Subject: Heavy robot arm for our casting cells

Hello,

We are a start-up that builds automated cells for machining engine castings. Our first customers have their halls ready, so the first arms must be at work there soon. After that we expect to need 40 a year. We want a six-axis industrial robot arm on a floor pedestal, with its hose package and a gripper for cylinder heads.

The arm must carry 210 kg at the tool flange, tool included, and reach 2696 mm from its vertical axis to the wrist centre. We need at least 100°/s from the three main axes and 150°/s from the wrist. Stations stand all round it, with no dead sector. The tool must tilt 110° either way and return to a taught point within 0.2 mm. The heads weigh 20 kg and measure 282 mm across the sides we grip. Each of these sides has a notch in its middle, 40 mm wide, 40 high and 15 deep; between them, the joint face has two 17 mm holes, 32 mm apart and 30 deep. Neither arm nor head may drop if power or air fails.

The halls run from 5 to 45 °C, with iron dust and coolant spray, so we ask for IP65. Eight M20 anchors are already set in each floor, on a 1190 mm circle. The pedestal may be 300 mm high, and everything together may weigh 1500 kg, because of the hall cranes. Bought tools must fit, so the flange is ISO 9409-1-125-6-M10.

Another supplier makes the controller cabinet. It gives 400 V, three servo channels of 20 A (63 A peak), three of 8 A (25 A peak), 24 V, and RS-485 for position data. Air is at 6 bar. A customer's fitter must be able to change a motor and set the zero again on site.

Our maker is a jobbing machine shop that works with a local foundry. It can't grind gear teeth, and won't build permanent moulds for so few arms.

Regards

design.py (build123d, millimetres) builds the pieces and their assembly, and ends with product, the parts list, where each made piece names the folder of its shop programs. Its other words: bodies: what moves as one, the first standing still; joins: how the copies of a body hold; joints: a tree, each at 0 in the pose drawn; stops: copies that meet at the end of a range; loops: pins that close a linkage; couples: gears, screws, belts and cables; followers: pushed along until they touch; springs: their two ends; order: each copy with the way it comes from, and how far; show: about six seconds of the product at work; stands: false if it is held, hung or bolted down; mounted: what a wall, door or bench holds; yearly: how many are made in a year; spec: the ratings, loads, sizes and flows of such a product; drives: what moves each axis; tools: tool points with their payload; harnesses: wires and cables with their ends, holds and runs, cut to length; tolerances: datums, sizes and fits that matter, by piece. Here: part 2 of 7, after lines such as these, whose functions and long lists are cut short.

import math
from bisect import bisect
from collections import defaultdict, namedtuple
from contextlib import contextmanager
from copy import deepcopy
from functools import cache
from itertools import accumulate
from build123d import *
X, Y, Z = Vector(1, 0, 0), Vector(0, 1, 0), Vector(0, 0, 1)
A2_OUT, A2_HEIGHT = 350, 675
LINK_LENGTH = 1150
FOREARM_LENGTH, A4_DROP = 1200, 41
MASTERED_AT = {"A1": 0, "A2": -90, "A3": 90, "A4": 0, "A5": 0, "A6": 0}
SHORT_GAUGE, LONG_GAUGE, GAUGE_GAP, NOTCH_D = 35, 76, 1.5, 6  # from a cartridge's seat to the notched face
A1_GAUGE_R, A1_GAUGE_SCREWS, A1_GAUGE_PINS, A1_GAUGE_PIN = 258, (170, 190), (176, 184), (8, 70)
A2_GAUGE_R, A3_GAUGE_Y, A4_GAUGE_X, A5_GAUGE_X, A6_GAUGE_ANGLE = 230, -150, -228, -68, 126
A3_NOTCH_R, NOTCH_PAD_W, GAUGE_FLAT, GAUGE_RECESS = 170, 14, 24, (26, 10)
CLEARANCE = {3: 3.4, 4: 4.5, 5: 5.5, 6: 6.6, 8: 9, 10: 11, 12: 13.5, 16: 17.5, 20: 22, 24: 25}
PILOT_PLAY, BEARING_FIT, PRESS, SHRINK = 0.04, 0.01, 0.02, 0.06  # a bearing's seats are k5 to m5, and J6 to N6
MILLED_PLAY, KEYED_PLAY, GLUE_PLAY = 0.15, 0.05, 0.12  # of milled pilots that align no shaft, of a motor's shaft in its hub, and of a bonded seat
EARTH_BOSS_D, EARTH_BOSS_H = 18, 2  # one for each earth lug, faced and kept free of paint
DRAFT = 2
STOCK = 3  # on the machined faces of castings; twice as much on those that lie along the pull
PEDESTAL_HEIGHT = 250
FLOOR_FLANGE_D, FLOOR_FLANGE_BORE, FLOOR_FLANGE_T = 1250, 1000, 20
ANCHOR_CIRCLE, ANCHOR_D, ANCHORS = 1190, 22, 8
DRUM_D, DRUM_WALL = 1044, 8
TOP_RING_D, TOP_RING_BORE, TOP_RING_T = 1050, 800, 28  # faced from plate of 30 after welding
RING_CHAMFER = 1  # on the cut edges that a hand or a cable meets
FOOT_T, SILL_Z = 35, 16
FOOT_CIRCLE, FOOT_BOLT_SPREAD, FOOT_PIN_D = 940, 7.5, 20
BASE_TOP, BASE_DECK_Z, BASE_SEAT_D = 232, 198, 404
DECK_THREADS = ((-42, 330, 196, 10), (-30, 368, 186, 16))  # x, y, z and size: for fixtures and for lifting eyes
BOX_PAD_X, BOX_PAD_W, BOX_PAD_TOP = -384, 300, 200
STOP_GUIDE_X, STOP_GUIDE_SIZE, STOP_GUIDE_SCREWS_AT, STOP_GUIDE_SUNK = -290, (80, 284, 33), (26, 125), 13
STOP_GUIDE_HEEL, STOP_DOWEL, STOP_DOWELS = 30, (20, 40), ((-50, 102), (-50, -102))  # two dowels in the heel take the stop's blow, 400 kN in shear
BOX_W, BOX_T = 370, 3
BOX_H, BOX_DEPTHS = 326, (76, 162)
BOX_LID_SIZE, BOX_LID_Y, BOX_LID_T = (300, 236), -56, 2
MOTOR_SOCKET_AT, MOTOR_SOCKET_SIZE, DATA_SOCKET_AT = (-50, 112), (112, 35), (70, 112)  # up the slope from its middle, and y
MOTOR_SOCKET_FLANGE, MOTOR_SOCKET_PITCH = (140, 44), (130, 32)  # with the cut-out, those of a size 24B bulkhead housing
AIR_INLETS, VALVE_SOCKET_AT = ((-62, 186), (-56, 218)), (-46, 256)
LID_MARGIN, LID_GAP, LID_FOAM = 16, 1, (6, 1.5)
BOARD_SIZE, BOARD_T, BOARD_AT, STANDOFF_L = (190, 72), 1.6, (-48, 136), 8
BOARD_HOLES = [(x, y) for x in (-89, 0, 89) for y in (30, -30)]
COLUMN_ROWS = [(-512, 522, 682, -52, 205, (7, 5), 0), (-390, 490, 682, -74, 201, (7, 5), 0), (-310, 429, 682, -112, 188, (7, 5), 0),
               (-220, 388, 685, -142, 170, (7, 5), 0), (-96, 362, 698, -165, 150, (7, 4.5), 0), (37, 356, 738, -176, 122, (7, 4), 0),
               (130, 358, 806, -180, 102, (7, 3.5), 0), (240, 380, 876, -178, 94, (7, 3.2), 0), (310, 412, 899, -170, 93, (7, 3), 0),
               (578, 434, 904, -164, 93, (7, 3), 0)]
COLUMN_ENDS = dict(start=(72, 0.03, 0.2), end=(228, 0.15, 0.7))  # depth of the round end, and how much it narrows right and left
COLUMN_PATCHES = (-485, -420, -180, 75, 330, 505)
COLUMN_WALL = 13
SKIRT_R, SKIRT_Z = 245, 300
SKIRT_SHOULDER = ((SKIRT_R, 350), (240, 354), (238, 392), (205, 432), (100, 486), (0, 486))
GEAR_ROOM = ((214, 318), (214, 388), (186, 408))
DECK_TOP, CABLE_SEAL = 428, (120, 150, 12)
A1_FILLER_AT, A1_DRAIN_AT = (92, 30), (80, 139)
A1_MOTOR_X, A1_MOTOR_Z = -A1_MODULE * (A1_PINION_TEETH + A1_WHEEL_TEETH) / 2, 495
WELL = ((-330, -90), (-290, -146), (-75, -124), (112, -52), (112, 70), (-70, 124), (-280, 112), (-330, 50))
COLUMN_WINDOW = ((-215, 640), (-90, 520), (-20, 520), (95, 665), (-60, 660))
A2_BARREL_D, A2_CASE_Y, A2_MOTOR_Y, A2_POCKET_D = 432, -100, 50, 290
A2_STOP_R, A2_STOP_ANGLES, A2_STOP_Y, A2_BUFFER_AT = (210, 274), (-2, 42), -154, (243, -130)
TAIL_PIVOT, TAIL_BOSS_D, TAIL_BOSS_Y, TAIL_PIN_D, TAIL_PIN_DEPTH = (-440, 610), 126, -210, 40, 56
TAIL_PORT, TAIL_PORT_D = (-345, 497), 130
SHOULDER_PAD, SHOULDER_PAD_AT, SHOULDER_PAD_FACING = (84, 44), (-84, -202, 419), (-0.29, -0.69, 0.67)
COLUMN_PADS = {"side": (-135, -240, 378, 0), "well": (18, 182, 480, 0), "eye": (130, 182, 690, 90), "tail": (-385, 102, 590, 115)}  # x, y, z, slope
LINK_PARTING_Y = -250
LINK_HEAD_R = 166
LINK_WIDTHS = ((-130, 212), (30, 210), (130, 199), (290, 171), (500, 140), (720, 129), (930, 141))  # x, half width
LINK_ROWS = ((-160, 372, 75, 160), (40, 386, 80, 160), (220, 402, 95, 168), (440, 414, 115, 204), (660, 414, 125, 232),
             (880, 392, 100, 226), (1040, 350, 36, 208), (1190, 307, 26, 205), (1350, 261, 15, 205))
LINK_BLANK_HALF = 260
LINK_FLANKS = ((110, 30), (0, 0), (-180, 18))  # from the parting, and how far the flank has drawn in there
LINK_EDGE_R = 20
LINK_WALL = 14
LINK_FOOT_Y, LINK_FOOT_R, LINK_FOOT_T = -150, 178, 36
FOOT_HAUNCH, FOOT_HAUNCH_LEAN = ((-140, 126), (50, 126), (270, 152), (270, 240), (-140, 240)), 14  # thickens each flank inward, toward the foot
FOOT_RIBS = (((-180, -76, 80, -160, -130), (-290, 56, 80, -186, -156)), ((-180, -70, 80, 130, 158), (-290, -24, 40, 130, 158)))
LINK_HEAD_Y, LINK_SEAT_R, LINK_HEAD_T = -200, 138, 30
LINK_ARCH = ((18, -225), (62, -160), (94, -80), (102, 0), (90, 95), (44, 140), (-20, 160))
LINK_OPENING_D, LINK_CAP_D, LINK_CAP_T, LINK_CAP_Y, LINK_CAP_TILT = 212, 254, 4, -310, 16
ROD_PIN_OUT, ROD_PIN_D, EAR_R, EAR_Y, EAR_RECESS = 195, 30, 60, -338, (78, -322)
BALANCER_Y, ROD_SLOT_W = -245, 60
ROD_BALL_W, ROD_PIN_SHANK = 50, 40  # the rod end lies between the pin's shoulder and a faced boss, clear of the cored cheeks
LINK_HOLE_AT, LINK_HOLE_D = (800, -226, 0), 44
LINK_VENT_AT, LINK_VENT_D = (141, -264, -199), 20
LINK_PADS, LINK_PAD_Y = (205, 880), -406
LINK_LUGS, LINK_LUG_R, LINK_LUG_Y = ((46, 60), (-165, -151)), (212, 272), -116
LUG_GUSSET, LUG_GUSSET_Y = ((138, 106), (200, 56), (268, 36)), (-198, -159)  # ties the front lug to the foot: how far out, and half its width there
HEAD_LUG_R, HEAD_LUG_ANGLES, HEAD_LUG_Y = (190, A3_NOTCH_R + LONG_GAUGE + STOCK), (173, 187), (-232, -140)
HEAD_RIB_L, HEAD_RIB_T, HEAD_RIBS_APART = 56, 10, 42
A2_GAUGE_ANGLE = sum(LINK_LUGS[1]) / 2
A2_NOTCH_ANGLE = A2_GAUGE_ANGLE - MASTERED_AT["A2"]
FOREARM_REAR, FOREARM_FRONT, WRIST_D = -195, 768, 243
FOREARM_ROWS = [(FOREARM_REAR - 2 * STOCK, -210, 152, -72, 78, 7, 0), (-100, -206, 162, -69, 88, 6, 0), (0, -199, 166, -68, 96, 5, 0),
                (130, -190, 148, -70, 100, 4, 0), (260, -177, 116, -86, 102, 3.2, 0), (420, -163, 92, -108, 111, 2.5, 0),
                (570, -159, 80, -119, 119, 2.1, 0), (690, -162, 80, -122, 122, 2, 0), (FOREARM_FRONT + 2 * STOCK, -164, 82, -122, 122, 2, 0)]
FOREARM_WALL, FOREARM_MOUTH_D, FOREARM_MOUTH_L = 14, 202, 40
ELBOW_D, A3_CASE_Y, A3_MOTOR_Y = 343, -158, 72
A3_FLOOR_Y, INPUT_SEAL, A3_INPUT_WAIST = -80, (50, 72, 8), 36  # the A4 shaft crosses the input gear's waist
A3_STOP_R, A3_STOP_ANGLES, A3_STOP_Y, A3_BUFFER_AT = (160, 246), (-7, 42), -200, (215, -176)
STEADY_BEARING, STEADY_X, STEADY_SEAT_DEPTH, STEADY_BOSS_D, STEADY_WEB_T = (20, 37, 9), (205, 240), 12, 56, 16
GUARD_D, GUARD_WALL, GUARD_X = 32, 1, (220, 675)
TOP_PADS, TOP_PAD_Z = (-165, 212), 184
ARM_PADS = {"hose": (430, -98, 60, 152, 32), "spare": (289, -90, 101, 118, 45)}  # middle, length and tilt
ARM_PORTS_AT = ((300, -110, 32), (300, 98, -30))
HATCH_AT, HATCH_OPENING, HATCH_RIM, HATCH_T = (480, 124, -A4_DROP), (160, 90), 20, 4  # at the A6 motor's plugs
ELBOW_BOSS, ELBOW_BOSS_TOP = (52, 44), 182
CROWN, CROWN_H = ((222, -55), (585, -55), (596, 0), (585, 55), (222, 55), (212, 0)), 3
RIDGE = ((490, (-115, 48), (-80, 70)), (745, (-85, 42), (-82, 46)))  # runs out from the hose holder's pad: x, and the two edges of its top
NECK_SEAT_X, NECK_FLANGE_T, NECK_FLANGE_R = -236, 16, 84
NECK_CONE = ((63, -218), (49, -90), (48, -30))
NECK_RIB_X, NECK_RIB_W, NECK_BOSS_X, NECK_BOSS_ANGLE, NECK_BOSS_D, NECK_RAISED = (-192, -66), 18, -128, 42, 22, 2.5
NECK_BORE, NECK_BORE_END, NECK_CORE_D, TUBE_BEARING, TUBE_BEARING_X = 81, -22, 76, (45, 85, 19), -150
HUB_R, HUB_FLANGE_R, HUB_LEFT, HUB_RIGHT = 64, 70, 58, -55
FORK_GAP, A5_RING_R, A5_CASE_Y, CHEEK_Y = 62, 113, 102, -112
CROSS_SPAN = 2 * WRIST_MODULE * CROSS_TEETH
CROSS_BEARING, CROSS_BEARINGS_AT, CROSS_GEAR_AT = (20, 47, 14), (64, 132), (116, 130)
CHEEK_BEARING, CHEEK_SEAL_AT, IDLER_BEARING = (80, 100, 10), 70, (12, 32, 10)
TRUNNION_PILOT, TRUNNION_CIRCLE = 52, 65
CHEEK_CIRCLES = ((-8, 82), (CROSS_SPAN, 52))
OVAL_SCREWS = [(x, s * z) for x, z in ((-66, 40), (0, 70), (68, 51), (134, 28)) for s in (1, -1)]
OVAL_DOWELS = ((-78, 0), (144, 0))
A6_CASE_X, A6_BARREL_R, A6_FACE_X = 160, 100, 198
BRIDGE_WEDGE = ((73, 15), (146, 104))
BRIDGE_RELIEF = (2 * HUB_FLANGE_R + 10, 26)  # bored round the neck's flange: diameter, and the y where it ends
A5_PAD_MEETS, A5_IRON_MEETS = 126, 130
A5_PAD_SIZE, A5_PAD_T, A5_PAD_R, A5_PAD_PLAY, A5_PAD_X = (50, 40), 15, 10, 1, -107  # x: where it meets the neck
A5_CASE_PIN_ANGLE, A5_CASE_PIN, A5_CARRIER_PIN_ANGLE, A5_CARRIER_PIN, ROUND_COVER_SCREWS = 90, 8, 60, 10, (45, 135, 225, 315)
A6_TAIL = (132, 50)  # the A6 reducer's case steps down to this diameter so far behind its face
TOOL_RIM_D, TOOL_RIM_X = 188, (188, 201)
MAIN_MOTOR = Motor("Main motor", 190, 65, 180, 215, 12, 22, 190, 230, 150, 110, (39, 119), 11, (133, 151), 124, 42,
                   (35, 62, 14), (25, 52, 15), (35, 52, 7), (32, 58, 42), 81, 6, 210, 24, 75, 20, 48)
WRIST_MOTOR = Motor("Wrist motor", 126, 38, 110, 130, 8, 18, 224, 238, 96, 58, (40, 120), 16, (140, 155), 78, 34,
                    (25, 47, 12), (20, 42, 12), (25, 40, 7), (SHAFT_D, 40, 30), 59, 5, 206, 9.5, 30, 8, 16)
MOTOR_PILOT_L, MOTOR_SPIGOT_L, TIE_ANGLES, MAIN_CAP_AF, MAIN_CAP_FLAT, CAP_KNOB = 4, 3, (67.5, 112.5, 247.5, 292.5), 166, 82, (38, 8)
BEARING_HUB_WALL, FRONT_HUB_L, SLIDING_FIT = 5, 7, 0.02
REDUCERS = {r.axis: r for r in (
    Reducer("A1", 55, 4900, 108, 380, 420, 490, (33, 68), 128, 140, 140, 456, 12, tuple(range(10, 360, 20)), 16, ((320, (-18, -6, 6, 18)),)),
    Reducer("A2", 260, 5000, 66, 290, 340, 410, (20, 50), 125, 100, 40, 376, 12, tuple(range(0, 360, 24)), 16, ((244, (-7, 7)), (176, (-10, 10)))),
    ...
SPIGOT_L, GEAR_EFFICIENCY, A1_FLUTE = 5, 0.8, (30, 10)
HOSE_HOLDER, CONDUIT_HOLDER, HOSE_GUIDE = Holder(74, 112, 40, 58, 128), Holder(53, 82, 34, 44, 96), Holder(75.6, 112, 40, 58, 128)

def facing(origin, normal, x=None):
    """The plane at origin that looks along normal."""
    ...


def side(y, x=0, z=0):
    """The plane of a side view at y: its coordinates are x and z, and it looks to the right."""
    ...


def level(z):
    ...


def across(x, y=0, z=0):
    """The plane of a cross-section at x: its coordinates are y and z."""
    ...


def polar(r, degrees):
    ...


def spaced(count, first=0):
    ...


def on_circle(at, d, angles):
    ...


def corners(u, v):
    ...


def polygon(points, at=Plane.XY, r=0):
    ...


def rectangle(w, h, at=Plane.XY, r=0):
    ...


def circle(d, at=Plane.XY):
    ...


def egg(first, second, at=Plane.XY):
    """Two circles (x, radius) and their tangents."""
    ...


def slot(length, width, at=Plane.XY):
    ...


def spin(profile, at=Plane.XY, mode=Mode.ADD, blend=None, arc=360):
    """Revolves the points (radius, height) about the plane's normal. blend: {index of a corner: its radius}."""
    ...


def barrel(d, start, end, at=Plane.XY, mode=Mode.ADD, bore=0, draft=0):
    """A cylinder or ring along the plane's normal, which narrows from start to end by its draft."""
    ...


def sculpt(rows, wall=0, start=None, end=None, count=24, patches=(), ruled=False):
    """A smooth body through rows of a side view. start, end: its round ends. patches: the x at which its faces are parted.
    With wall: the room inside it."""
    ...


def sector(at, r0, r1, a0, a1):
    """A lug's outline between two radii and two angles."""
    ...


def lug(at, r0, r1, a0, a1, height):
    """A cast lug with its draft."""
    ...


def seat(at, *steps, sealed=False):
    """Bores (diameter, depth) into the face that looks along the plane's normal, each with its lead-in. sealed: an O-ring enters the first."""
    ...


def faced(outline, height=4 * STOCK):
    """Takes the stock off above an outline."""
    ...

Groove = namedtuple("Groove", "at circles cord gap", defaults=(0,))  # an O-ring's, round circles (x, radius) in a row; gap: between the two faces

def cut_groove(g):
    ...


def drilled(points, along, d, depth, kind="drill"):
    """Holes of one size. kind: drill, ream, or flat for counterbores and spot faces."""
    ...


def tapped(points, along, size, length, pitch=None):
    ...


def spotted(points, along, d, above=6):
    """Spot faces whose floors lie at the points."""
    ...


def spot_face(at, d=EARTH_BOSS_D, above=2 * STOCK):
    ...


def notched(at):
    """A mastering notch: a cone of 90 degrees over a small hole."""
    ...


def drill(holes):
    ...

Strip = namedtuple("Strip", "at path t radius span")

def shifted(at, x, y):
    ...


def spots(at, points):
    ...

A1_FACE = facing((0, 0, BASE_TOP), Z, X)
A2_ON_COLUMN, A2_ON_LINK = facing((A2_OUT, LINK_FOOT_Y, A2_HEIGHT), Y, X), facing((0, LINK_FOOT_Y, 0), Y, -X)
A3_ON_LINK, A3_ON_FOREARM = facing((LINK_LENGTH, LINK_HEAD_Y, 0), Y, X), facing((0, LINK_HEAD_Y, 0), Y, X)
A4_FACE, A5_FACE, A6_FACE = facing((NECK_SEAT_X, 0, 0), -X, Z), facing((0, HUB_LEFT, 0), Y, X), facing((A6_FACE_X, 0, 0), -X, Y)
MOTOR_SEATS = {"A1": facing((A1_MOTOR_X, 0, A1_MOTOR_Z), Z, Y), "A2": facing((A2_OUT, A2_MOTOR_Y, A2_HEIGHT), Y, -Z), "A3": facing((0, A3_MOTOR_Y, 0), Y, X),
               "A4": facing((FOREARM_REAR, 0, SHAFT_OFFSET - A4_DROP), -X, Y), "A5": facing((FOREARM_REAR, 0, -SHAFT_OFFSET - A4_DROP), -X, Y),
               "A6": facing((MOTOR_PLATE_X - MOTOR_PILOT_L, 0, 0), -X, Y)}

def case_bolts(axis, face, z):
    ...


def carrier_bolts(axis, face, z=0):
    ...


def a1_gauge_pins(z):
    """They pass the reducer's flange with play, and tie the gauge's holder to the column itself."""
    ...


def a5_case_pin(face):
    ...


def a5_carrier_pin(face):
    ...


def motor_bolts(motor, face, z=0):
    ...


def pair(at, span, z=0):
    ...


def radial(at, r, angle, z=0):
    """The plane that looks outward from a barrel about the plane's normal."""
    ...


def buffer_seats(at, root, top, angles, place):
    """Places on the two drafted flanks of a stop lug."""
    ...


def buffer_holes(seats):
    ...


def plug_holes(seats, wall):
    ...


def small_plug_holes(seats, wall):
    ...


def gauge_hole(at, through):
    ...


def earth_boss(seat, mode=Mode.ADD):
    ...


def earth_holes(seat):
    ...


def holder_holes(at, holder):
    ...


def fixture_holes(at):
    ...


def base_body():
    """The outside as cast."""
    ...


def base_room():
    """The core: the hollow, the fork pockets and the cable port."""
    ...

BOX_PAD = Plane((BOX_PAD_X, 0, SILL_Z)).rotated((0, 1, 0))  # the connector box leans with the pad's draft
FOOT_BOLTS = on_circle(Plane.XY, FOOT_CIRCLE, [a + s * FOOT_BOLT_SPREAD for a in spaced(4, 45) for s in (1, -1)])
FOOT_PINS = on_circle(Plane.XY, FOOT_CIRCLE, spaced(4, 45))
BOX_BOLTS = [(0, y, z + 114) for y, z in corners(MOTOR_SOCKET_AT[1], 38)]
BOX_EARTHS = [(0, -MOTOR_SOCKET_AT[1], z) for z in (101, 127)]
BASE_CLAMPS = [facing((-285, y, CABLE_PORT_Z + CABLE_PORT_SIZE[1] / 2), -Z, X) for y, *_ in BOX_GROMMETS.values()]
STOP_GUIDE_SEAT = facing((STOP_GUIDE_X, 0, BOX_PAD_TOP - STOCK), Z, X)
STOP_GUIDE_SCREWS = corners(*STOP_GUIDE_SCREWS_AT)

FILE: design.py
BASE_HOLES = (drilled([p + Z * FOOT_T for p in FOOT_BOLTS], -Z, CLEARANCE[24], FOOT_T + 5) + spotted([p + Z * (FOOT_T - 1) for p in FOOT_BOLTS], -Z, 46)
              + drilled([p + Z * FOOT_T for p in FOOT_PINS], -Z, FOOT_PIN_D, FOOT_T + 5, "ream")
              + drilled(carrier_bolts("A1", A1_FACE, STOCK), -Z, CLEARANCE[16], 42) + spotted(carrier_bolts("A1", level(BASE_DECK_Z + 1)), Z, 26)
              + tapped(spots(BOX_PAD, BOX_BOLTS + BOX_EARTHS), BOX_PAD.x_dir, 8, 16) + tapped([at.origin for at in BASE_CLAMPS], Z, 8, 14)
              + tapped(spots(STOP_GUIDE_SEAT.offset(STOCK), STOP_GUIDE_SCREWS), -Z, 12, 27) + drilled(spots(A1_FACE.offset(STOCK), [A1_DRAIN_AT]), -Z, 25, 42)
              + [h for x, y, z, size in DECK_THREADS for h in tapped([(x, y, z), (x, -y, z)], -Z, size, 34)])
BASE_DOWEL_HOLES = drilled(spots(STOP_GUIDE_SEAT, STOP_DOWELS), -Z, STOP_DOWEL[0], STOP_DOWEL[1] / 2, "ream")


def stop_guide_face():
    return rectangle(STOP_GUIDE_SIZE[0] + STOP_GUIDE_HEEL + 8, BOX_PAD_W + 36, shifted(STOP_GUIDE_SEAT, -STOP_GUIDE_HEEL / 2, 0), 16)


def make_base_frame():
    with BuildPart() as base:
        add(base_body())
        add(base_room(), mode=Mode.SUBTRACT)
        faced(circle(2 * FOOT_CIRCLE, facing((0, 0, 0), -Z)))
        faced(circle(BASE_SEAT_D + 10, A1_FACE))
        seat(A1_FACE, (REDUCERS["A1"].spigot, SPIGOT_L + 2))
        faced(stop_guide_face())
        drill(BASE_HOLES + BASE_DOWEL_HOLES)
    return base.part


# ================================================================ Rotating column
A2_AXIS = side(0, A2_OUT, A2_HEIGHT)
SKIRT_FACE, A2_CASE_FACE, TAIL_FACE = facing((0, 0, SKIRT_Z), -Z), side(A2_CASE_Y, A2_OUT, A2_HEIGHT), side(TAIL_BOSS_Y, *TAIL_PIVOT)
PAD = {name: facing((x, y, z), Y * math.copysign(1, y), side(0).from_local_coords(polar(1, slope))) for name, (x, y, z, slope) in COLUMN_PADS.items()}
PAD_SPAN = 44
A1_MOTOR_PAD = MAIN_MOTOR.square + 6


@cache
def column_body():
    """The outside as cast."""
    with BuildPart() as column:
        add(sculpt(COLUMN_ROWS, **COLUMN_ENDS, count=30, patches=COLUMN_PATCHES))
        foot = SKIRT_Z - 2 * STOCK
        spin([(0, foot), (SKIRT_R, foot), *SKIRT_SHOULDER], facing((0, 0, 0), Z, Y), blend={4: 50, 5: 120})
        barrel(A2_BARREL_D, 0, STOCK - A2_CASE_Y, A2_AXIS, draft=DRAFT)
        lug(A2_AXIS, *A2_STOP_R, *A2_STOP_ANGLES, -A2_STOP_Y)
        lug(A2_AXIS, A2_STOP_R[0], A2_GAUGE_R + 10, A2_NOTCH_ANGLE - 3, A2_NOTCH_ANGLE + 3, STOCK - A2_NOTCH.origin.Y)
        barrel(TAIL_BOSS_D, 0, STOCK - TAIL_BOSS_Y, side(0, *TAIL_PIVOT), draft=DRAFT)
        for name, at in PAD.items():
            length, deep = (HOSE_HOLDER.span if name == "tail" else PAD_SPAN) + 28, abs(at.origin.Y) - 20
            loft([slot(length + 14, 56, at.offset(-deep)), slot(length, 42, at)], ruled=True)
        normal = Vector(SHOULDER_PAD_FACING).normalized()
        at = facing(SHOULDER_PAD_AT, normal, Z.cross(normal))
        loft([slot(*(size + 40 for size in SHOULDER_PAD), at.offset(-16)), slot(*SHOULDER_PAD, at)], ruled=True)
    return column.part


@cache
def column_room():
    """The core: the hollow with its well and windows, and the rooms of both gears and of the A2 motor."""
    a1, a2 = REDUCERS["A1"], REDUCERS["A2"]
    with BuildPart() as room:
        add(sculpt(COLUMN_ROWS, COLUMN_WALL, **COLUMN_ENDS, count=13, ruled=True))
        extrude(rectangle(640, 500, level(DECK_TOP)), -200, mode=Mode.SUBTRACT)
        spin([(0, 120), (240, 120), (240, 68), (186, 62), (186, -48), (160, -54), (164, -200), (0, -200)], A2_AXIS, Mode.SUBTRACT)
        barrel(88, -20, 72, facing(TAIL_FACE.origin, Y), Mode.SUBTRACT)
        extrude(polygon(WELL, level(A1_MOTOR_Z + 40), 36), 400)
        extrude(rectangle(A1_MOTOR_PAD, A1_MOTOR_PAD, MOTOR_SEATS["A1"].offset(STOCK), 16), -90, mode=Mode.SUBTRACT)
        for at in COLUMN_CLAMPS:
            extrude(rectangle(32, 80, at, 8), -80, mode=Mode.SUBTRACT)
        earth_boss(COLUMN_EARTH, Mode.SUBTRACT)
        extrude(polygon(COLUMN_WINDOW, side(108), 18), -100)
        barrel(TAIL_PORT_D, 104, 230, side(0, *TAIL_PORT))
        pilot, tube = a1.body_d / 2 - STOCK, CABLE_SEAL[1] / 2 - 6
        spin([(0, 250), (pilot, 250), (pilot, 312), *GEAR_ROOM, (tube, GEAR_ROOM[-1][1]), (tube, DECK_TOP + 10), (0, DECK_TOP + 10)])
        spin([(0, -128), (47, -128), (47, -80), (78, -60), (78, 10), (0, 10)], MOTOR_SEATS["A1"])
        pilot, floor = a2.body_d / 2 - STOCK, -A2_MOTOR_Y - STOCK
        spin([(0, 150), (pilot, 150), (pilot, 88), (pilot + 6, 84), (pilot + 6, 18), (140, -22), (60, -22), (60, floor), (A2_POCKET_D / 2, floor),
              (A2_POCKET_D / 2 + 6, -230), (0, -230)], A2_AXIS)
    return room.part


COLUMN_CLAMPS = [facing((-230, -122, 488), Z, X), facing((-52, 118, 488), Z, Y)]
A2_BUFFERS = buffer_seats(A2_AXIS, A2_STOP_R[0], A2_STOP_Y, A2_STOP_ANGLES, A2_BUFFER_AT)
COLUMN_EARTH = facing(COLUMN_CLAMPS[1].origin + (-28, -6, EARTH_BOSS_H), Z, -X)
# A1 is filled through the deck until its gears are covered; it drains through the reducer's carrier, and the room round the case through the skirt.
# A2 has a plug under its motor and one above it.
COLUMN_PLUGS = [radial(Plane.XY, SKIRT_R, 80, 334), facing((*A1_FILLER_AT, DECK_TOP), Z), *(facing((A2_OUT, A2_MOTOR_Y, A2_HEIGHT + z), Y) for z in (-118, 118))]
A2_NOTCH = shifted(side(LINK_FOOT_Y - LINK_FOOT_T + LONG_GAUGE, A2_OUT, A2_HEIGHT), *polar(A2_GAUGE_R, A2_NOTCH_ANGLE))
COLUMN_HOLES = (tapped(case_bolts("A1", level(SKIRT_Z), 0), Z, 12, 28) + tapped(case_bolts("A2", A2_ON_COLUMN, REDUCERS["A2"].flange[1]), Y, 12, 24)
                + tapped(motor_bolts(MAIN_MOTOR, MOTOR_SEATS["A1"]), -Z, 12, 22) + tapped(motor_bolts(MAIN_MOTOR, MOTOR_SEATS["A2"]), -Y, 12, 16)
                + [h for name in ("side", "well", "eye") for h in tapped(pair(PAD[name], PAD_SPAN), -PAD[name].z_dir, 8, 16)]
                + holder_holes(PAD["tail"], HOSE_HOLDER) + tapped([at.origin for at in COLUMN_CLAMPS], -Z, 8, 14)
                + buffer_holes(A2_BUFFERS) + plug_holes(COLUMN_PLUGS, 34) + notched(A2_NOTCH) + spot_face(COLUMN_EARTH) + earth_holes(COLUMN_EARTH)
                + drilled(a1_gauge_pins(SKIRT_Z), Z, A1_GAUGE_PIN[0], 16, "ream"))


def make_rotating_column():
    with BuildPart() as column:
        add(column_body())
        add(column_room(), mode=Mode.SUBTRACT)
        faced(circle(2 * SKIRT_R + 10, SKIRT_FACE))
        seat(SKIRT_FACE, (REDUCERS["A1"].body_d, 18), sealed=True)
        seat(SKIRT_FACE.offset(SKIRT_Z - GEAR_ROOM[-1][1]), CABLE_SEAL[1:])
        faced(circle(REDUCERS["A2"].flange_d + 4, A2_CASE_FACE), 70)
        seat(A2_CASE_FACE, (REDUCERS["A2"].body_d, 16), sealed=True)
        faced(rectangle(A1_MOTOR_PAD + 2, A1_MOTOR_PAD + 2, MOTOR_SEATS["A1"], 16))
        faced(circle(A2_POCKET_D - 14, MOTOR_SEATS["A2"]))
        for axis in ("A1", "A2"):
            seat(MOTOR_SEATS[axis], (MAIN_MOTOR.pilot, MOTOR_PILOT_L + 1))
        faced(circle(50, A2_NOTCH))
        faced(circle(TAIL_BOSS_D, TAIL_FACE))
        seat(TAIL_FACE, (TAIL_PIN_D, TAIL_PIN_DEPTH))
        drill(COLUMN_HOLES)
    return column.part


# ================================================================ Link arm
def link_plan(y, inset):
    """The link arm's side view at y, drawn in by inset."""
    lean = 82
    r = LINK_HEAD_R - inset
    touch = Vector(LINK_LENGTH, 0) + Vector(polar(r, 180 - lean))
    upper = [Vector(x + (inset if k == 0 else 0), w - inset) for k, (x, w) in enumerate(LINK_WIDTHS)] + [touch]
    lower = [Vector(p.X, -p.Y) for p in upper]
    return side(y) * Face(Wire([Edge.make_spline(lower, [X, Vector(polar(1, lean - 90))]), Edge.make_three_point_arc(lower[-1], (LINK_LENGTH + r, 0), touch),
                                Edge.make_spline(upper[::-1], [-Vector(polar(1, 90 - lean)), -X]), Edge.make_line(upper[0], lower[0])]))


def link_crown(x, outer, fall, inner, wall):
    h = LINK_BLANK_HALF
    a, b, c, d = (x, wall + fall - outer, -h), (x, wall + fall - outer, h), (x, -inner - wall, h), (x, -inner - wall, -h)
    return Face(Wire([Edge.make_three_point_arc(a, (x, wall - outer, 0), b), Edge.make_line(b, c), Edge.make_line(c, d), Edge.make_line(d, a)]))


@cache
def link_beam(wall=0):
    """The bowed beam with its crowned outer face; with wall, the room inside."""
    with BuildPart() as beam:
        loft([link_plan(LINK_PARTING_Y + dy, inset + wall) for dy, inset in LINK_FLANKS], ruled=True)
        loft([link_crown(*row, wall) for row in LINK_ROWS], mode=Mode.INTERSECT)
        crown = beam.faces().sort_by(Axis.Y)[0]
        fillet(crown.edges().sort_by(Axis.X)[1:], LINK_EDGE_R - wall / 2)
    return beam.part


ROD_PIN_AXIS = side(0, 0, ROD_PIN_OUT)
LINK_CAP = facing((LINK_LENGTH, LINK_CAP_Y, 0), polar(1, LINK_CAP_TILT - 90))
LINK_HOLDERS = [facing((x, LINK_PAD_Y, 0), -Y, way) for x, way in zip(LINK_PADS, (Z, -Z))]
LINK_FOOT_HOLDER = facing((60, LINK_FOOT_Y - LINK_FOOT_T, 0), -Y, Z.rotate(Axis.Y, 35))  # keeps the conduit's loop above the connector box
LINK_EARTHS = [facing((x, LINK_FOOT_Y - LINK_FOOT_T - EARTH_BOSS_H, z), -Y, X) for x, z in ((82, -20), (68, -40))]


@cache
def foot_ribs():
    with BuildPart() as ribs:
        for rows in FOOT_RIBS:
            loft([polygon([(rear, low), (front, low), (front, high), (rear, high)], side(y)) for y, rear, front, low, high in rows], ruled=True)
    return ribs.part


@cache
def link_body():
    """The outside as cast, with the arched mouth of the hood over the foot."""
    with BuildPart() as link:
        add(link_beam())
        arch = [Vector(p) for p in LINK_ARCH]
        rest = [arch[-1], Vector(arch[-1].X, 300), Vector(-300, 300), Vector(-300, -300), Vector(arch[0].X - 30, -300), arch[0]]
        mouth = Face(Wire([Edge.make_spline(arch), *(Edge.make_line(p, q) for p, q in zip(rest, rest[1:]))]))
        extrude(side(-100, -5) * mouth, 400, dir=polar(1, -89), mode=Mode.SUBTRACT)
        barrel(2 * LINK_FOOT_R, LINK_FOOT_T, -STOCK, side(LINK_FOOT_Y), draft=DRAFT)
        add(foot_ribs())
        barrel(2 * LINK_SEAT_R, LINK_HEAD_T, -STOCK, side(LINK_HEAD_Y, LINK_LENGTH), draft=DRAFT)
        inner, outer = LINK_PARTING_Y - LINK_FOOT_Y + 14, LINK_PARTING_Y - EAR_Y
        spin([(0, inner), (EAR_R - 5, inner), (EAR_R, 0), (EAR_R - 4, outer), (0, outer)], ROD_PIN_AXIS.offset(-LINK_PARTING_Y), blend={1: 10, 3: 12})
        rear, front = LINK_LUGS
        lug(side(LINK_PARTING_Y), *LINK_LUG_R, *rear, LINK_PARTING_Y - LINK_LUG_Y)
        lug(side(LUG_GUSSET_Y[0]), *LINK_LUG_R, *front, LUG_GUSSET_Y[0] - LINK_LUG_Y)
        gusset = [Vector(u, way * v).rotate(Axis.Z, A2_GAUGE_ANGLE) for way in (1, -1) for u, v in LUG_GUSSET[::way]]
        extrude(polygon(gusset, side(LUG_GUSSET_Y[0]), 6), LUG_GUSSET_Y[1] - LUG_GUSSET_Y[0], dir=Y, taper=DRAFT)
        lug(side(HEAD_LUG_Y[0], LINK_LENGTH), *HEAD_LUG_R, *HEAD_LUG_ANGLES, HEAD_LUG_Y[0] - HEAD_LUG_Y[1])
        for z in (HEAD_RIBS_APART / 2, -HEAD_RIBS_APART / 2):
            root, top = (side(y, LINK_LENGTH - HEAD_LUG_R[1], z) for y in (HEAD_LUG_Y[0], HEAD_LUG_Y[1] - 4))
            loft([rectangle(2 * HEAD_RIB_L, HEAD_RIB_T + 5, root), rectangle(4, HEAD_RIB_T, top)], ruled=True)
        for at in LINK_EARTHS:
            earth_boss(at)
        for at in LINK_HOLDERS:
            loft([slot(176, 70, at.offset(-44)), slot(HOSE_HOLDER.span + 24, 44, at)], ruled=True)
        barrel(LINK_CAP_D + 3, 0, 30, LINK_CAP, Mode.SUBTRACT, draft=-25)
    return link.part


@cache
def link_room():
    """The core: the hollow, the opening in the head and the slot for the counterbalance's rod."""
    with BuildPart() as room:
        add(link_beam(LINK_WALL))
        barrel(2 * LINK_FOOT_R + 120, LINK_FOOT_T, 0, side(LINK_FOOT_Y, -60), Mode.SUBTRACT)
        for way in (1, -1):
            haunch = polygon([(x, way * z) for x, z in FOOT_HAUNCH], side(LINK_FOOT_Y))
            extrude(haunch, LINK_BLANK_HALF, dir=-Y.rotate(Axis.X, -way * FOOT_HAUNCH_LEAN), mode=Mode.SUBTRACT)
        add(foot_ribs(), mode=Mode.SUBTRACT)
        barrel(2 * LINK_HEAD_R, LINK_HEAD_T, 0, side(LINK_HEAD_Y, LINK_LENGTH), Mode.SUBTRACT)
        barrel(2 * EAR_R + 4, 100, 450, ROD_PIN_AXIS, Mode.SUBTRACT)
        barrel(2 * LINK_HEAD_R + 10, -14, 30, LINK_CAP, Mode.SUBTRACT)
        for at in LINK_EARTHS:
            earth_boss(at, Mode.SUBTRACT)
        barrel(LINK_OPENING_D, 240, 400, side(0, LINK_LENGTH))
        sweep_of_rod = [(-120, -56), (30, -44), (92, 14), (92, 90), (-120, 90)]
        extrude(polygon(sweep_of_rod, ROD_PIN_AXIS.offset(-BALANCER_Y), 20), ROD_SLOT_W / 2, both=True)
        barrel(ROD_PIN_SHANK - 2, -ROD_SLOT_W / 2 - 1, STOCK - ROD_BALL_W / 2, ROD_PIN_AXIS.offset(-BALANCER_Y), Mode.SUBTRACT)
    return room.part


EAR_FACE = ROD_PIN_AXIS.offset(-EAR_RECESS[1])
LINK_HOLE = facing(LINK_HOLE_AT, Y)
A2_GAUGE = shifted(side(LINK_FOOT_Y - LINK_FOOT_T), *polar(A2_GAUGE_R, A2_GAUGE_ANGLE))
A3_GAUGE = radial(side(0, LINK_LENGTH), A3_NOTCH_R + LONG_GAUGE, 180, -A3_GAUGE_Y)
ROD_PIN_L, ROD_PIN_CIRCLE = 136, 58
ROD_BOSS_DEPTH = BALANCER_Y - EAR_RECESS[1] + ROD_BALL_W / 2
EAR_BORES = ((ROD_PIN_SHANK, ROD_BOSS_DEPTH), (ROD_PIN_D, ROD_PIN_L + 2))
LINK_CAP_SCREWS = on_circle(Plane.XY, LINK_CAP_D - 17, spaced(4))
EAR_HOLES = tapped(on_circle(EAR_FACE, ROD_PIN_CIRCLE, spaced(4, 45)), Y, 8, 16)
A3_GAUGE_FOOT = facing(A3_GAUGE.origin - Y * GAUGE_FLAT / 2, Y, -Z)
LINK_LAST_HOLES = (EAR_HOLES + spot_face(A2_GAUGE, 22, 15) + gauge_hole(A2_GAUGE, 72) + gauge_hole(A3_GAUGE, 60)
                   + [h for at in LINK_EARTHS for h in spot_face(at) + earth_holes(at)])
LINK_HOLES = (drilled(carrier_bolts("A2", A2_ON_LINK, STOCK), -Y, CLEARANCE[16], LINK_FOOT_T + 5) + spotted(carrier_bolts("A2", A2_ON_LINK, 1 - LINK_FOOT_T), Y, 26)
              + drilled(carrier_bolts("A3", A3_ON_LINK, STOCK), -Y, CLEARANCE[16], LINK_HEAD_T + 5) + spotted(carrier_bolts("A3", A3_ON_LINK, 1 - LINK_HEAD_T), Y, 26)
              + [h for at in LINK_HOLDERS for h in holder_holes(at, HOSE_HOLDER) + fixture_holes(at)]
              + drilled([LINK_VENT_AT], Z, LINK_VENT_D, 4 * LINK_WALL)
              + holder_holes(LINK_FOOT_HOLDER, CONDUIT_HOLDER) + tapped([LINK_CAP.from_local_coords(p) for p in LINK_CAP_SCREWS], -LINK_CAP.z_dir, 5, 16))

def make_link_arm():
    with BuildPart() as link:
        add(link_body())
        add(link_room(), mode=Mode.SUBTRACT)
        for axis, face, r in (("A2", A2_ON_LINK, LINK_FOOT_R), ("A3", A3_ON_LINK, LINK_SEAT_R)):
            faced(circle(2 * r + 4, face))
            seat(face, (REDUCERS[axis].spigot, SPIGOT_L + 2))
        faced(circle(EAR_RECESS[0], EAR_FACE), 60)
        seat(EAR_FACE, *EAR_BORES)
        barrel(LINK_HOLE_D, 0, -2 * LINK_WALL, LINK_HOLE, Mode.SUBTRACT)
        faced(slot(*GAUGE_RECESS, shifted(A3_GAUGE_FOOT, 0, GAUGE_RECESS[1] / 2)), GAUGE_FLAT)
        drill(LINK_HOLES + LINK_LAST_HOLES)
    return link.part


# ================================================================ Forearm
FOREARM_MOUTH, FOREARM_BACK, A3_CASE_FACE = facing((FOREARM_FRONT, 0, -A4_DROP), X, Z), facing((FOREARM_REAR, 0, -A4_DROP), -X, Z), side(A3_CASE_Y)
ARM_HOLDERS = {name: facing(pad[:3], Z.rotate(Axis.X, pad[4]), X) for name, pad in ARM_PADS.items()}
ARM_PORTS = [facing(p, Y * math.copysign(1, p[1])) for p in ARM_PORTS_AT]
STEADIES = [MOTOR_SEATS[axis].offset(FOREARM_REAR - STEADY_X[0]) for axis in ("A4", "A5")]
STEADY_L = STEADY_X[1] - STEADY_X[0]
STEADY_BORES = ((STEADY_BEARING[1] + SLIDING_FIT, STEADY_SEAT_DEPTH), (GUARD_D + GLUE_PLAY, STEADY_L + 2))
ARM_PORT_D, ARM_CLAMP = 62, facing((-30, A3_MOTOR_Y, -146), Y, X)
FOREARM_EARTH = facing((FOREARM_REAR, 30, -198), -X, Y)
HATCH = facing(HATCH_AT, Y, X)
HATCH_ENDS = [s * (HATCH_OPENING[0] - HATCH_OPENING[1]) / 2 for s in (-1, 1)]
HATCH_GROOVE = Groove(HATCH, [(x, HATCH_OPENING[1] / 2 + 5) for x in HATCH_ENDS], 2)
HATCH_SCREWS = [X * x + Vector(polar(math.copysign(HATCH_OPENING[1] / 2 + 13, x), a)) for x in HATCH_ENDS for a in (-80, 0, 80)]


def hatch_outline(at, more):
    return slot(*(size + 2 * more for size in HATCH_OPENING), at)


@cache
def forearm_body():
    """The outside as cast."""
    with BuildPart() as arm:
        add(shell := sculpt(FOREARM_ROWS))
        add(Pos(Z=CROWN_H) * shell & Solid.extrude(polygon(CROWN, r=25), Z * TOP_PAD_Z))
        loft([polygon([low, high, (-20, high[1] + 4), (-20, low[1] - 30), (low[0] + 14, low[1] - 26)], across(x)) for x, low, high in RIDGE], ruled=True)
        barrel(ELBOW_D, 0, STOCK - A3_CASE_Y, side(0), draft=DRAFT)
        lug(side(0), *A3_STOP_R, *A3_STOP_ANGLES, -A3_STOP_Y)
        loft([rectangle(NOTCH_PAD_W + more, NOTCH_PAD_W + more, side(y, 0, NOTCH_PAD_W / 2 - A3_NOTCH_R - STOCK)) for y, more in ((-50, 6), (A3_CASE_Y + 1, 0))], ruled=True)
        pad = MAIN_MOTOR.square + 8
        loft([rectangle(pad + 12, pad + 12, side(20), 22), rectangle(pad, pad, side(A3_MOTOR_Y + STOCK), 16)], ruled=True)
        loft([polygon([(FOREARM_REAR - 2 * STOCK, -211 + less), (FOREARM_REAR + 26 - less, -211 + less), (FOREARM_REAR + 26 - less, 154 - less),
                       (FOREARM_REAR - 2 * STOCK, 154 - less)], side(y)) for y, less in ((66, 3), (0, 0), (-66, 3))], ruled=True)
        for x in TOP_PADS:
            loft([polygon([(x - w, 100), (x + w, 100), (x + w, TOP_PAD_Z + top), (x - w, TOP_PAD_Z + top)], side(y))
                  for y, w, top in ((42, 14, 2), (0, 20, 4), (-42, 14, 2))], ruled=True)
        for name, at in ARM_HOLDERS.items():
            length = ARM_PADS[name][3]
            loft([rectangle(length + 16, 56, side(0, at.origin.X, at.origin.Z - 8), 16), rectangle(length, 42, at, 12)], ruled=True)
        for at in ARM_PORTS:
            barrel(ARM_PORT_D + 36, -44, STOCK, at, draft=7)
        barrel(36, -24, 0, ARM_CLAMP, draft=8)
        loft([hatch_outline(HATCH.offset(-50), HATCH_RIM + 4), hatch_outline(HATCH.offset(STOCK), HATCH_RIM)], ruled=True)
        r, half = ELBOW_BOSS[0] / 2, ELBOW_BOSS[1] / 2
        spin([(0, -half), (r - 1, -half), (r, 0), (r - 1, half), (0, half)], side(0, 0, ELBOW_BOSS_TOP - r), blend={1: 4, 3: 4})
    return arm.part


@cache
def forearm_room():
    """The core: the hollow for the shafts and the A6 motor, and the pocket of the A3 reducer."""
    with BuildPart() as room:
        add(sculpt(FOREARM_ROWS, FOREARM_WALL))
        barrel(600, -24, 30, FOREARM_BACK, Mode.SUBTRACT)
        barrel(600, -FOREARM_MOUTH_L, 30, FOREARM_MOUTH, Mode.SUBTRACT)
        barrel(250, -28, 30, MOTOR_SEATS["A3"], Mode.SUBTRACT)
        barrel(ELBOW_D - 14, 64, 130, side(0), Mode.SUBTRACT)
        for at, way in zip(STEADIES, (-1, 1)):
            barrel(STEADY_BOSS_D, 0, -STEADY_L, at, Mode.SUBTRACT)
            extrude(rectangle(STEADY_WEB_T, 100, shifted(at, 0, 50 * way)), STEADY_L, dir=X, mode=Mode.SUBTRACT)
        extrude(sector(side(-FOREARM_WALL), A3_STOP_R[0] + 20, A3_STOP_R[1] - FOREARM_WALL, A3_STOP_ANGLES[0] + 6, A3_STOP_ANGLES[1] - 6), -A3_STOP_Y - 2 * FOREARM_WALL)
        barrel(FOREARM_MOUTH_D - 2 * STOCK, -FOREARM_MOUTH_L - 10, 70, FOREARM_MOUTH)
        for axis in ("A4", "A5"):
            barrel(80, -40, 60, MOTOR_SEATS[axis])
        pilot, throat = REDUCERS["A3"].body_d / 2 - STOCK, INPUT_SEAL[1] / 2 - STOCK
        spin([(0, 200), (pilot, 200), (pilot, 146), (pilot + 6, 142), (pilot + 6, -A3_FLOOR_Y), (throat, -A3_FLOOR_Y), (throat, 40), (50, 20), (50, -120), (0, -120)], side(0))
        for at in ARM_PORTS:
            barrel(ARM_PORT_D - 2 * STOCK, -60, 40, at)
        extrude(hatch_outline(HATCH, 0), 50, both=True)
    return room.part


A3_BUFFERS = buffer_seats(side(0), A3_STOP_R[0], A3_STOP_Y, A3_STOP_ANGLES, A3_BUFFER_AT)
FOREARM_PLUGS = [radial(side(0), 167.8, angle, 118) for angle in (228, 100)]  # to drain A3, and to fill it
A3_NOTCH = radial(side(0), A3_NOTCH_R, 180 + MASTERED_AT["A3"], -A3_GAUGE_Y)
HOSE_BOX_BOLTS = [(x, y, TOP_PAD_Z) for x in TOP_PADS for y in (-26, 26)]
FOREARM_HOLES = (tapped(case_bolts("A3", A3_ON_FOREARM, REDUCERS["A3"].flange[1]), Y, 10, 24) + tapped(motor_bolts(MAIN_MOTOR, MOTOR_SEATS["A3"]), -Y, 12, 32)
                 + [h for axis in ("A4", "A5") for h in tapped(motor_bolts(WRIST_MOTOR, MOTOR_SEATS[axis]), X, 8, 20)]
                 + tapped(case_bolts("A4", FOREARM_MOUTH, 0), -X, 10, 26) + tapped(HOSE_BOX_BOLTS, -Z, 8, 18) + tapped([ARM_CLAMP.origin], -Y, 8, 14)
                 + holder_holes(ARM_HOLDERS["hose"], HOSE_HOLDER) + holder_holes(ARM_HOLDERS["spare"], CONDUIT_HOLDER) + tapped(spots(HATCH, HATCH_SCREWS), -Y, 5, 14)
                 + buffer_holes(A3_BUFFERS) + plug_holes(FOREARM_PLUGS, 30) + notched(A3_NOTCH) + earth_holes(FOREARM_EARTH)
                 + [h for at in ARM_HOLDERS.values() for h in fixture_holes(at)] + tapped([(x, 0, TOP_PAD_Z) for x in TOP_PADS], -Z, 8, 18))


def make_forearm():
    with BuildPart() as arm:
        add(forearm_body())
        add(forearm_room(), mode=Mode.SUBTRACT)
        for at in (FOREARM_MOUTH, FOREARM_BACK):
            faced(circle(600, at))
        seat(FOREARM_MOUTH, (FOREARM_MOUTH_D, FOREARM_MOUTH_L + 2))
        faced(circle(REDUCERS["A3"].flange_d + 6, A3_CASE_FACE), 60)
        seat(A3_CASE_FACE, (REDUCERS["A3"].body_d, 16), sealed=True)
        seat(side(A3_FLOOR_Y), INPUT_SEAL[1:])
        faced(rectangle(GAUGE_FLAT, GAUGE_FLAT, A3_NOTCH))
        faced(rectangle(MAIN_MOTOR.square + 14, MAIN_MOTOR.square + 14, MOTOR_SEATS["A3"], 16))
        for axis, motor in (("A3", MAIN_MOTOR), ("A4", WRIST_MOTOR), ("A5", WRIST_MOTOR)):
            seat(MOTOR_SEATS[axis], (motor.pilot, MOTOR_PILOT_L + 1))
        for at in STEADIES:
            for d, depth in STEADY_BORES:
                barrel(d, 0, -depth, at, Mode.SUBTRACT)
        faced(rectangle(600, 100, level(TOP_PAD_Z)))
        for at in ARM_PORTS:
            faced(circle(ARM_PORT_D + 30, at))
            seat(at, (ARM_PORT_D, 30))
        faced(hatch_outline(HATCH, HATCH_RIM + 4))
        cut_groove(HATCH_GROOVE)
        drill(FOREARM_HOLES)
    return arm.part


def make_hatch_cover():
    with BuildPart() as cover:
        extrude(hatch_outline(Plane.XY, HATCH_RIM), HATCH_T, dir=Z)
        drill(drilled(HATCH_SCREWS, Z, CLEARANCE[5], HATCH_T))
    return cover.part


# ================================================================ Wrist neck and swing housing
A5_AXIS = facing((0, 0, 0), Y)
HUB_RIGHT_FACE, CHEEK_FACE, A5_CASE_FACE, A6_CASE_FACE = side(HUB_RIGHT), side(CHEEK_Y), A5_AXIS.offset(A5_CASE_Y), across(A6_CASE_X)
A5_NOTCH = side(HUB_RIGHT, A5_GAUGE_X)
A5_GAUGE = A5_NOTCH.offset(LONG_GAUGE)
A6_GAUGE = facing((TOOL_RIM_X[0] - LONG_GAUGE, *polar(REDUCERS["A6"].circle / 2, A6_GAUGE_ANGLE)), -X)
NECK_TAPER = (NECK_CONE[0][0] - NECK_CONE[1][0]) / (NECK_CONE[1][1] - NECK_CONE[0][1])


def neck_r(x):
    return NECK_CONE[1][0] + NECK_TAPER * (NECK_CONE[1][1] - x)


@cache
def neck_body():
    """The outside as cast."""
    with BuildPart() as neck:
        rear, shoulder = NECK_SEAT_X - 2 * STOCK, NECK_SEAT_X + NECK_FLANGE_T
        spin([(0, rear), (NECK_FLANGE_R + STOCK, rear), (NECK_FLANGE_R + STOCK, shoulder), *NECK_CONE, (0, NECK_CONE[-1][1])], across(0), blend={4: 300})
        left, right = HUB_LEFT + 2 * STOCK, HUB_RIGHT - 2 * STOCK
        spin([(0, right), (44, right), (44, HUB_RIGHT + 2), (HUB_R, -36), (HUB_R, 28), (HUB_FLANGE_R, 34), (HUB_FLANGE_R, left), (0, left)], A5_AXIS, blend={3: 24})
        barrel(NOTCH_PAD_W + 8, -12, 2 * STOCK, A5_NOTCH, draft=12)
        loft([polygon([(r - 12, -NECK_RIB_W), (r - 0.3, -NECK_RIB_W / 2), (r, 0), (r - 0.3, NECK_RIB_W / 2), (r - 12, NECK_RIB_W)], across(x))
              for x in NECK_RIB_X for r in [neck_r(x) + NECK_RAISED]], ruled=True)
        barrel(NECK_BOSS_D + 20, -8, 0, radial(across(0), neck_r(NECK_BOSS_X) + NECK_RAISED, NECK_BOSS_ANGLE, NECK_BOSS_X), draft=52)
    return neck.part


@cache
def neck_room():
    with BuildPart() as room:
        barrel(NECK_CORE_D, NECK_SEAT_X - 50, 0, across(0))
        pilot = REDUCERS["A5"].spigot / 2 - STOCK
        spin([(0, -100), (23, -100), (23, -36), (50, -30), (52, 24), (43, 34), (43, 44), (pilot, 48), (pilot, 100), (0, 100)], A5_AXIS)
    return room.part


NECK_HOLES = (drilled(carrier_bolts("A4", A4_FACE), X, CLEARANCE[8], NECK_FLANGE_T)
              + tapped(carrier_bolts("A5", A5_FACE), -Y, REDUCERS["A5"].bolt, 19) + tapped(on_circle(HUB_RIGHT_FACE, TRUNNION_CIRCLE, spaced(4, 45)), Y, 6, 11)
              + drilled(a5_carrier_pin(A5_FACE), -Y, A5_CARRIER_PIN, A5_CARRIER_PIN + 1, "ream"))
NECK_PLUGS = [facing((0, 0, way * HUB_R), Z * way) for way in (1, -1)]
NECK_JIG_HOLES = notched(facing((A4_GAUGE_X, 0, -NECK_FLANGE_R), -Z)) + notched(A5_NOTCH) + small_plug_holes(NECK_PLUGS, 18)
NECK_BACK_FACE = (A4_FACE.offset(1 - NECK_FLANGE_T), 131, 2 * NECK_FLANGE_R + 2, 6)  # for the screws' heads: from, to and height
NECK_GROOVES = (Groove(A5_FACE, ((0, 65),), 2), Groove(HUB_RIGHT_FACE, ((0, 38),), 2))  # outside the screws
NECK_SEATS = ((REDUCERS["A4"].spigot, SPIGOT_L + 2), (TUBE_BEARING[1] - PRESS, TUBE_BEARING_X + TUBE_BEARING[2] - NECK_SEAT_X))


def make_wrist_neck():
    with BuildPart() as neck:
        add(neck_body())
        add(neck_room(), mode=Mode.SUBTRACT)
        for at in (A4_FACE, A5_FACE, HUB_RIGHT_FACE):
            faced(circle(180, at))
        barrel(2 * NECK_FLANGE_R + 4 * STOCK, 0, -NECK_FLANGE_T - 2, A4_FACE, Mode.SUBTRACT, bore=2 * NECK_FLANGE_R)
        at, inner, outer, height = NECK_BACK_FACE
        barrel(outer, 0, -height, at, Mode.SUBTRACT, bore=inner)
        seat(A4_FACE, *NECK_SEATS)
        barrel(NECK_BORE, NECK_SEAT_X, NECK_BORE_END, across(0), Mode.SUBTRACT)
        seat(A5_FACE, (REDUCERS["A5"].spigot, 16))
        seat(HUB_RIGHT_FACE, (TRUNNION_PILOT, 22))
        for groove in NECK_GROOVES:
            cut_groove(groove)
        drill(NECK_HOLES + NECK_JIG_HOLES)
    return neck.part


@cache
def swing_body():
    """The outside as cast: two cheeks, and a bridge that clears the neck at full swing."""
    (x0, z0), (x1, z1) = BRIDGE_WEDGE
    with BuildPart() as bridge:
        extrude(polygon([(x0, z0), (x1, z1), (200, z1), (200, -z1), (x1, -z1), (x0, -z0), (x0 - 1, 0)], side(0)), 120, both=True)
        barrel(2 * A6_BARREL_R, 0, A6_CASE_X + 2 * STOCK, across(0), Mode.INTERSECT)
        for way in (1, -1):
            spin([(0, NECK_CONE[0][1]), *NECK_CONE, (0, NECK_CONE[-1][1])], facing((0, 0, 0), X.rotate(Axis.Y, way * A5_IRON_MEETS), Y), Mode.SUBTRACT)
    with BuildPart() as swing:
        extrude(egg((0, A5_RING_R), (92, 58), side(A5_CASE_Y + 2 * STOCK)), 2 * STOCK + A5_CASE_Y - FORK_GAP + 1)
        extrude(egg(*CHEEK_CIRCLES, side(1 - FORK_GAP)), 2 * STOCK - CHEEK_Y - FORK_GAP + 1)
        gap = [(FORK_GAP + 3, -130), (FORK_GAP, 0), (FORK_GAP + 3, 130)]
        extrude(polygon(gap + [(-y, -z) for y, z in gap], across(0)), 200, both=True, mode=Mode.SUBTRACT)
        add(bridge.part)
        x, y, z = A6_GAUGE.origin
        extrude(polygon([(y - 12, z - 30), (y + 12, z - 30), (y + 10, z + 10), (y - 10, z + 10)], across(x - STOCK)), 24 + STOCK)
    return swing.part


@cache
def swing_room():
    with BuildPart() as room:
        ring, cheek = REDUCERS["A5"].body_d / 2 - STOCK, CHEEK_BEARING[0] / 2 - 1
        spin([(0, -160), (cheek, -160), (cheek, FORK_GAP - 4), (ring, FORK_GAP - 4), (ring, 150), (0, 150)], A5_AXIS)
        for d, depth in SWING_SEATS["A6"][1:3]:
            barrel(d - 2 * STOCK, STOCK - depth, 50, A6_CASE_FACE)
        barrel(48 - 2 * STOCK, CROSS_SPAN - 7, A6_CASE_X, across(0))
        barrel(44 - 2 * STOCK, -50, 160, side(0, CROSS_SPAN))
    return room.part


CROSS_FACE = side(CHEEK_Y, CROSS_SPAN)
SWING_SEATS = {"A5": (A5_CASE_FACE, (REDUCERS["A5"].body_d, A5_CASE_Y - HUB_LEFT + 2)),
               "A6": (A6_CASE_FACE, (REDUCERS["A6"].body_d, A6_TAIL[1] + 1 - A6_FACE_X + A6_CASE_X), (A6_TAIL[0] + 2, 25), (48, A6_CASE_X - CROSS_SPAN + 10)),
               "cheek": (CHEEK_FACE, (CHEEK_BEARING[1], -CHEEK_Y - CHEEK_SEAL_AT), (CHEEK_BEARING[0] + 4, -CHEEK_Y - FORK_GAP + 1)),
               "cross": (CROSS_FACE, (CROSS_BEARING[1] - BEARING_FIT, -CHEEK_Y - CROSS_BEARINGS_AT[0]), (44, -CHEEK_Y - 6))}
WEDGE_WAY = (Vector(BRIDGE_WEDGE[1]) - Vector(BRIDGE_WEDGE[0])).normalized()
A6_DRAIN_AT = Vector(BRIDGE_WEDGE[0]) + WEDGE_WAY * 14
SWING_PLUGS = [shifted(A5_CASE_FACE, CROSS_SPAN + 12, 0), facing((A6_DRAIN_AT.X, -40, -A6_DRAIN_AT.Y), (-WEDGE_WAY.Y, 0, -WEDGE_WAY.X))]  # to fill A6, and to drain it
A5_PADS = [facing(Vector(A5_PAD_X, 0, way * neck_r(A5_PAD_X)).rotate(Axis.Y, way * A5_PAD_MEETS), -Vector(NECK_TAPER, 0, way).normalized().rotate(Axis.Y, way * A5_PAD_MEETS), Y)
           .offset(-A5_PAD_T) for way in (1, -1)]
SWING_HOLES = (tapped(case_bolts("A5", A5_CASE_FACE, 0), -Y, 8, 19) + drilled(a5_case_pin(A5_CASE_FACE), -Y, A5_CASE_PIN, A5_CASE_PIN + 1, "ream")
               + tapped(case_bolts("A6", A6_FACE, REDUCERS["A6"].flange[1]), -X, 8, 14) + tapped(spots(CHEEK_FACE, OVAL_SCREWS), Y, 6, 13)
               + drilled(spots(CHEEK_FACE, OVAL_DOWELS), Y, 6, 9, "ream") + spot_face(A6_GAUGE, 15) + gauge_hole(A6_GAUGE, A6_CASE_X - A6_GAUGE.origin.X + 1)
               + drilled([(A5_GAUGE_X, CHEEK_Y, 0)], Y, 7, 2 - CHEEK_Y - FORK_GAP) + small_plug_holes(SWING_PLUGS[:1], 56) + small_plug_holes(SWING_PLUGS[1:], 18))


def a5_pad_outline(at, play=0):
    return rectangle(*(size + play for size in A5_PAD_SIZE), at, A5_PAD_R)


def make_swing_housing():
    with BuildPart() as swing:
        add(swing_body())
        add(swing_room(), mode=Mode.SUBTRACT)
        for at in (A5_CASE_FACE, CHEEK_FACE, A6_CASE_FACE):
            faced(circle(400, at))
        for name, bores in SWING_SEATS.items():
            seat(*bores, sealed=name in REDUCERS)
        barrel(*BRIDGE_RELIEF, FORK_GAP, A5_AXIS, Mode.SUBTRACT)
        for at in A5_PADS:
            faced(a5_pad_outline(at, A5_PAD_PLAY), A5_PAD_T + 2)
        drill(SWING_HOLES)
    return swing.part


# ================================================================ Pedestal
DRUM_H = PEDESTAL_HEIGHT - FLOOR_FLANGE_T - TOP_RING_T
TOP_RING_HOLES = tapped(FOOT_BOLTS, -Z, 24, TOP_RING_T + 6) + drilled(FOOT_PINS[::2], -Z, FOOT_PIN_D, TOP_RING_T + 2, "ream")


def make_floor_flange():
    with BuildPart() as flange:
        with BuildSketch():
            Circle(FLOOR_FLANGE_D / 2)
            Circle(FLOOR_FLANGE_BORE / 2, mode=Mode.SUBTRACT)
            with PolarLocations(ANCHOR_CIRCLE / 2, ANCHORS):
                Circle(ANCHOR_D / 2, mode=Mode.SUBTRACT)
        extrude(amount=FLOOR_FLANGE_T)
        chamfer(flange.edges().group_by(Axis.Z)[-1], RING_CHAMFER)
    return flange.part


def make_pedestal_drum():
    with BuildPart() as drum:
        barrel(DRUM_D, 0, DRUM_H, bore=DRUM_D - 2 * DRUM_WALL)
    return drum.part


def make_top_ring():
    with BuildPart() as ring:
        barrel(TOP_RING_D, -TOP_RING_T, 0, bore=TOP_RING_BORE)
        chamfer(ring.edges().filter_by(GeomType.CIRCLE), RING_CHAMFER)
        drill(TOP_RING_HOLES)
    return ring.part


# ================================================================ Connector box
BOX_SIDE = (BOX_W - BOX_T) / 2
BOX_STRIP = Strip(Plane.XY, [(-170, -BOX_SIDE), (-BOX_T / 2, -BOX_SIDE), (-BOX_T / 2, BOX_SIDE), (-170, BOX_SIDE)], BOX_T, 4, (BOX_T, BOX_H - BOX_T))
HOOD_STRIP = Strip(side(0), [(0, BOX_H - BOX_T / 2), (-BOX_DEPTHS[0], BOX_H - BOX_T / 2), (-BOX_DEPTHS[1], BOX_T / 2), (0, BOX_T / 2)], BOX_T, 4, (-BOX_W / 2, BOX_W / 2))
SLOPE_UP = Vector(BOX_DEPTHS[1] - BOX_DEPTHS[0], 0, BOX_H - BOX_T).normalized()
BOX_SLOPE = facing((-sum(BOX_DEPTHS) / 2, 0, BOX_H / 2), SLOPE_UP.cross(Y), SLOPE_UP).offset(BOX_T / 2)
BOX_LID, MOTOR_SOCKET, DATA_SOCKET = (shifted(BOX_SLOPE, *p) for p in ((0, BOX_LID_Y), MOTOR_SOCKET_AT, DATA_SOCKET_AT))
BOX_LID_SCREWS, MOTOR_SOCKET_SCREWS = corners(*((size - LID_MARGIN) / 2 for size in BOX_LID_SIZE)), corners(*(pitch / 2 for pitch in MOTOR_SOCKET_PITCH))
*AIR_INLET_SEATS, VALVE_SOCKET = [facing((x, BOX_W / 2, z), Y) for x, z in (*AIR_INLETS, VALVE_SOCKET_AT)]
BOX_STUDS, LID_STUD = [facing((0, y, 270), -X, -Z) for y in (10, -60)], facing((70, 0, BOX_LID_T), -Z, -X)  # for earth leads
BOARD_WALL = facing((BOARD_AT[0], -BOX_W / 2, BOARD_AT[1]), Y, Z)
BOX_HOLES = drilled(spots(BOARD_WALL, BOARD_HOLES), Y, 4.2, BOX_T + 2) + drilled([at.origin for at in BOX_STUDS], -X, 6, BOX_T + 2)
HOOD_HOLES = drilled(spots(BOX_LID, BOX_LID_SCREWS), -BOX_SLOPE.z_dir, 7, BOX_T + 2)
LID_HOLES = drilled([LID_STUD.origin], -Z, 6, BOX_LID_T + 2)


def lid_opening(at, more=0):
    return rectangle(*(size - 2 * (LID_MARGIN - more) for size in BOX_LID_SIZE), at, 8 + more)
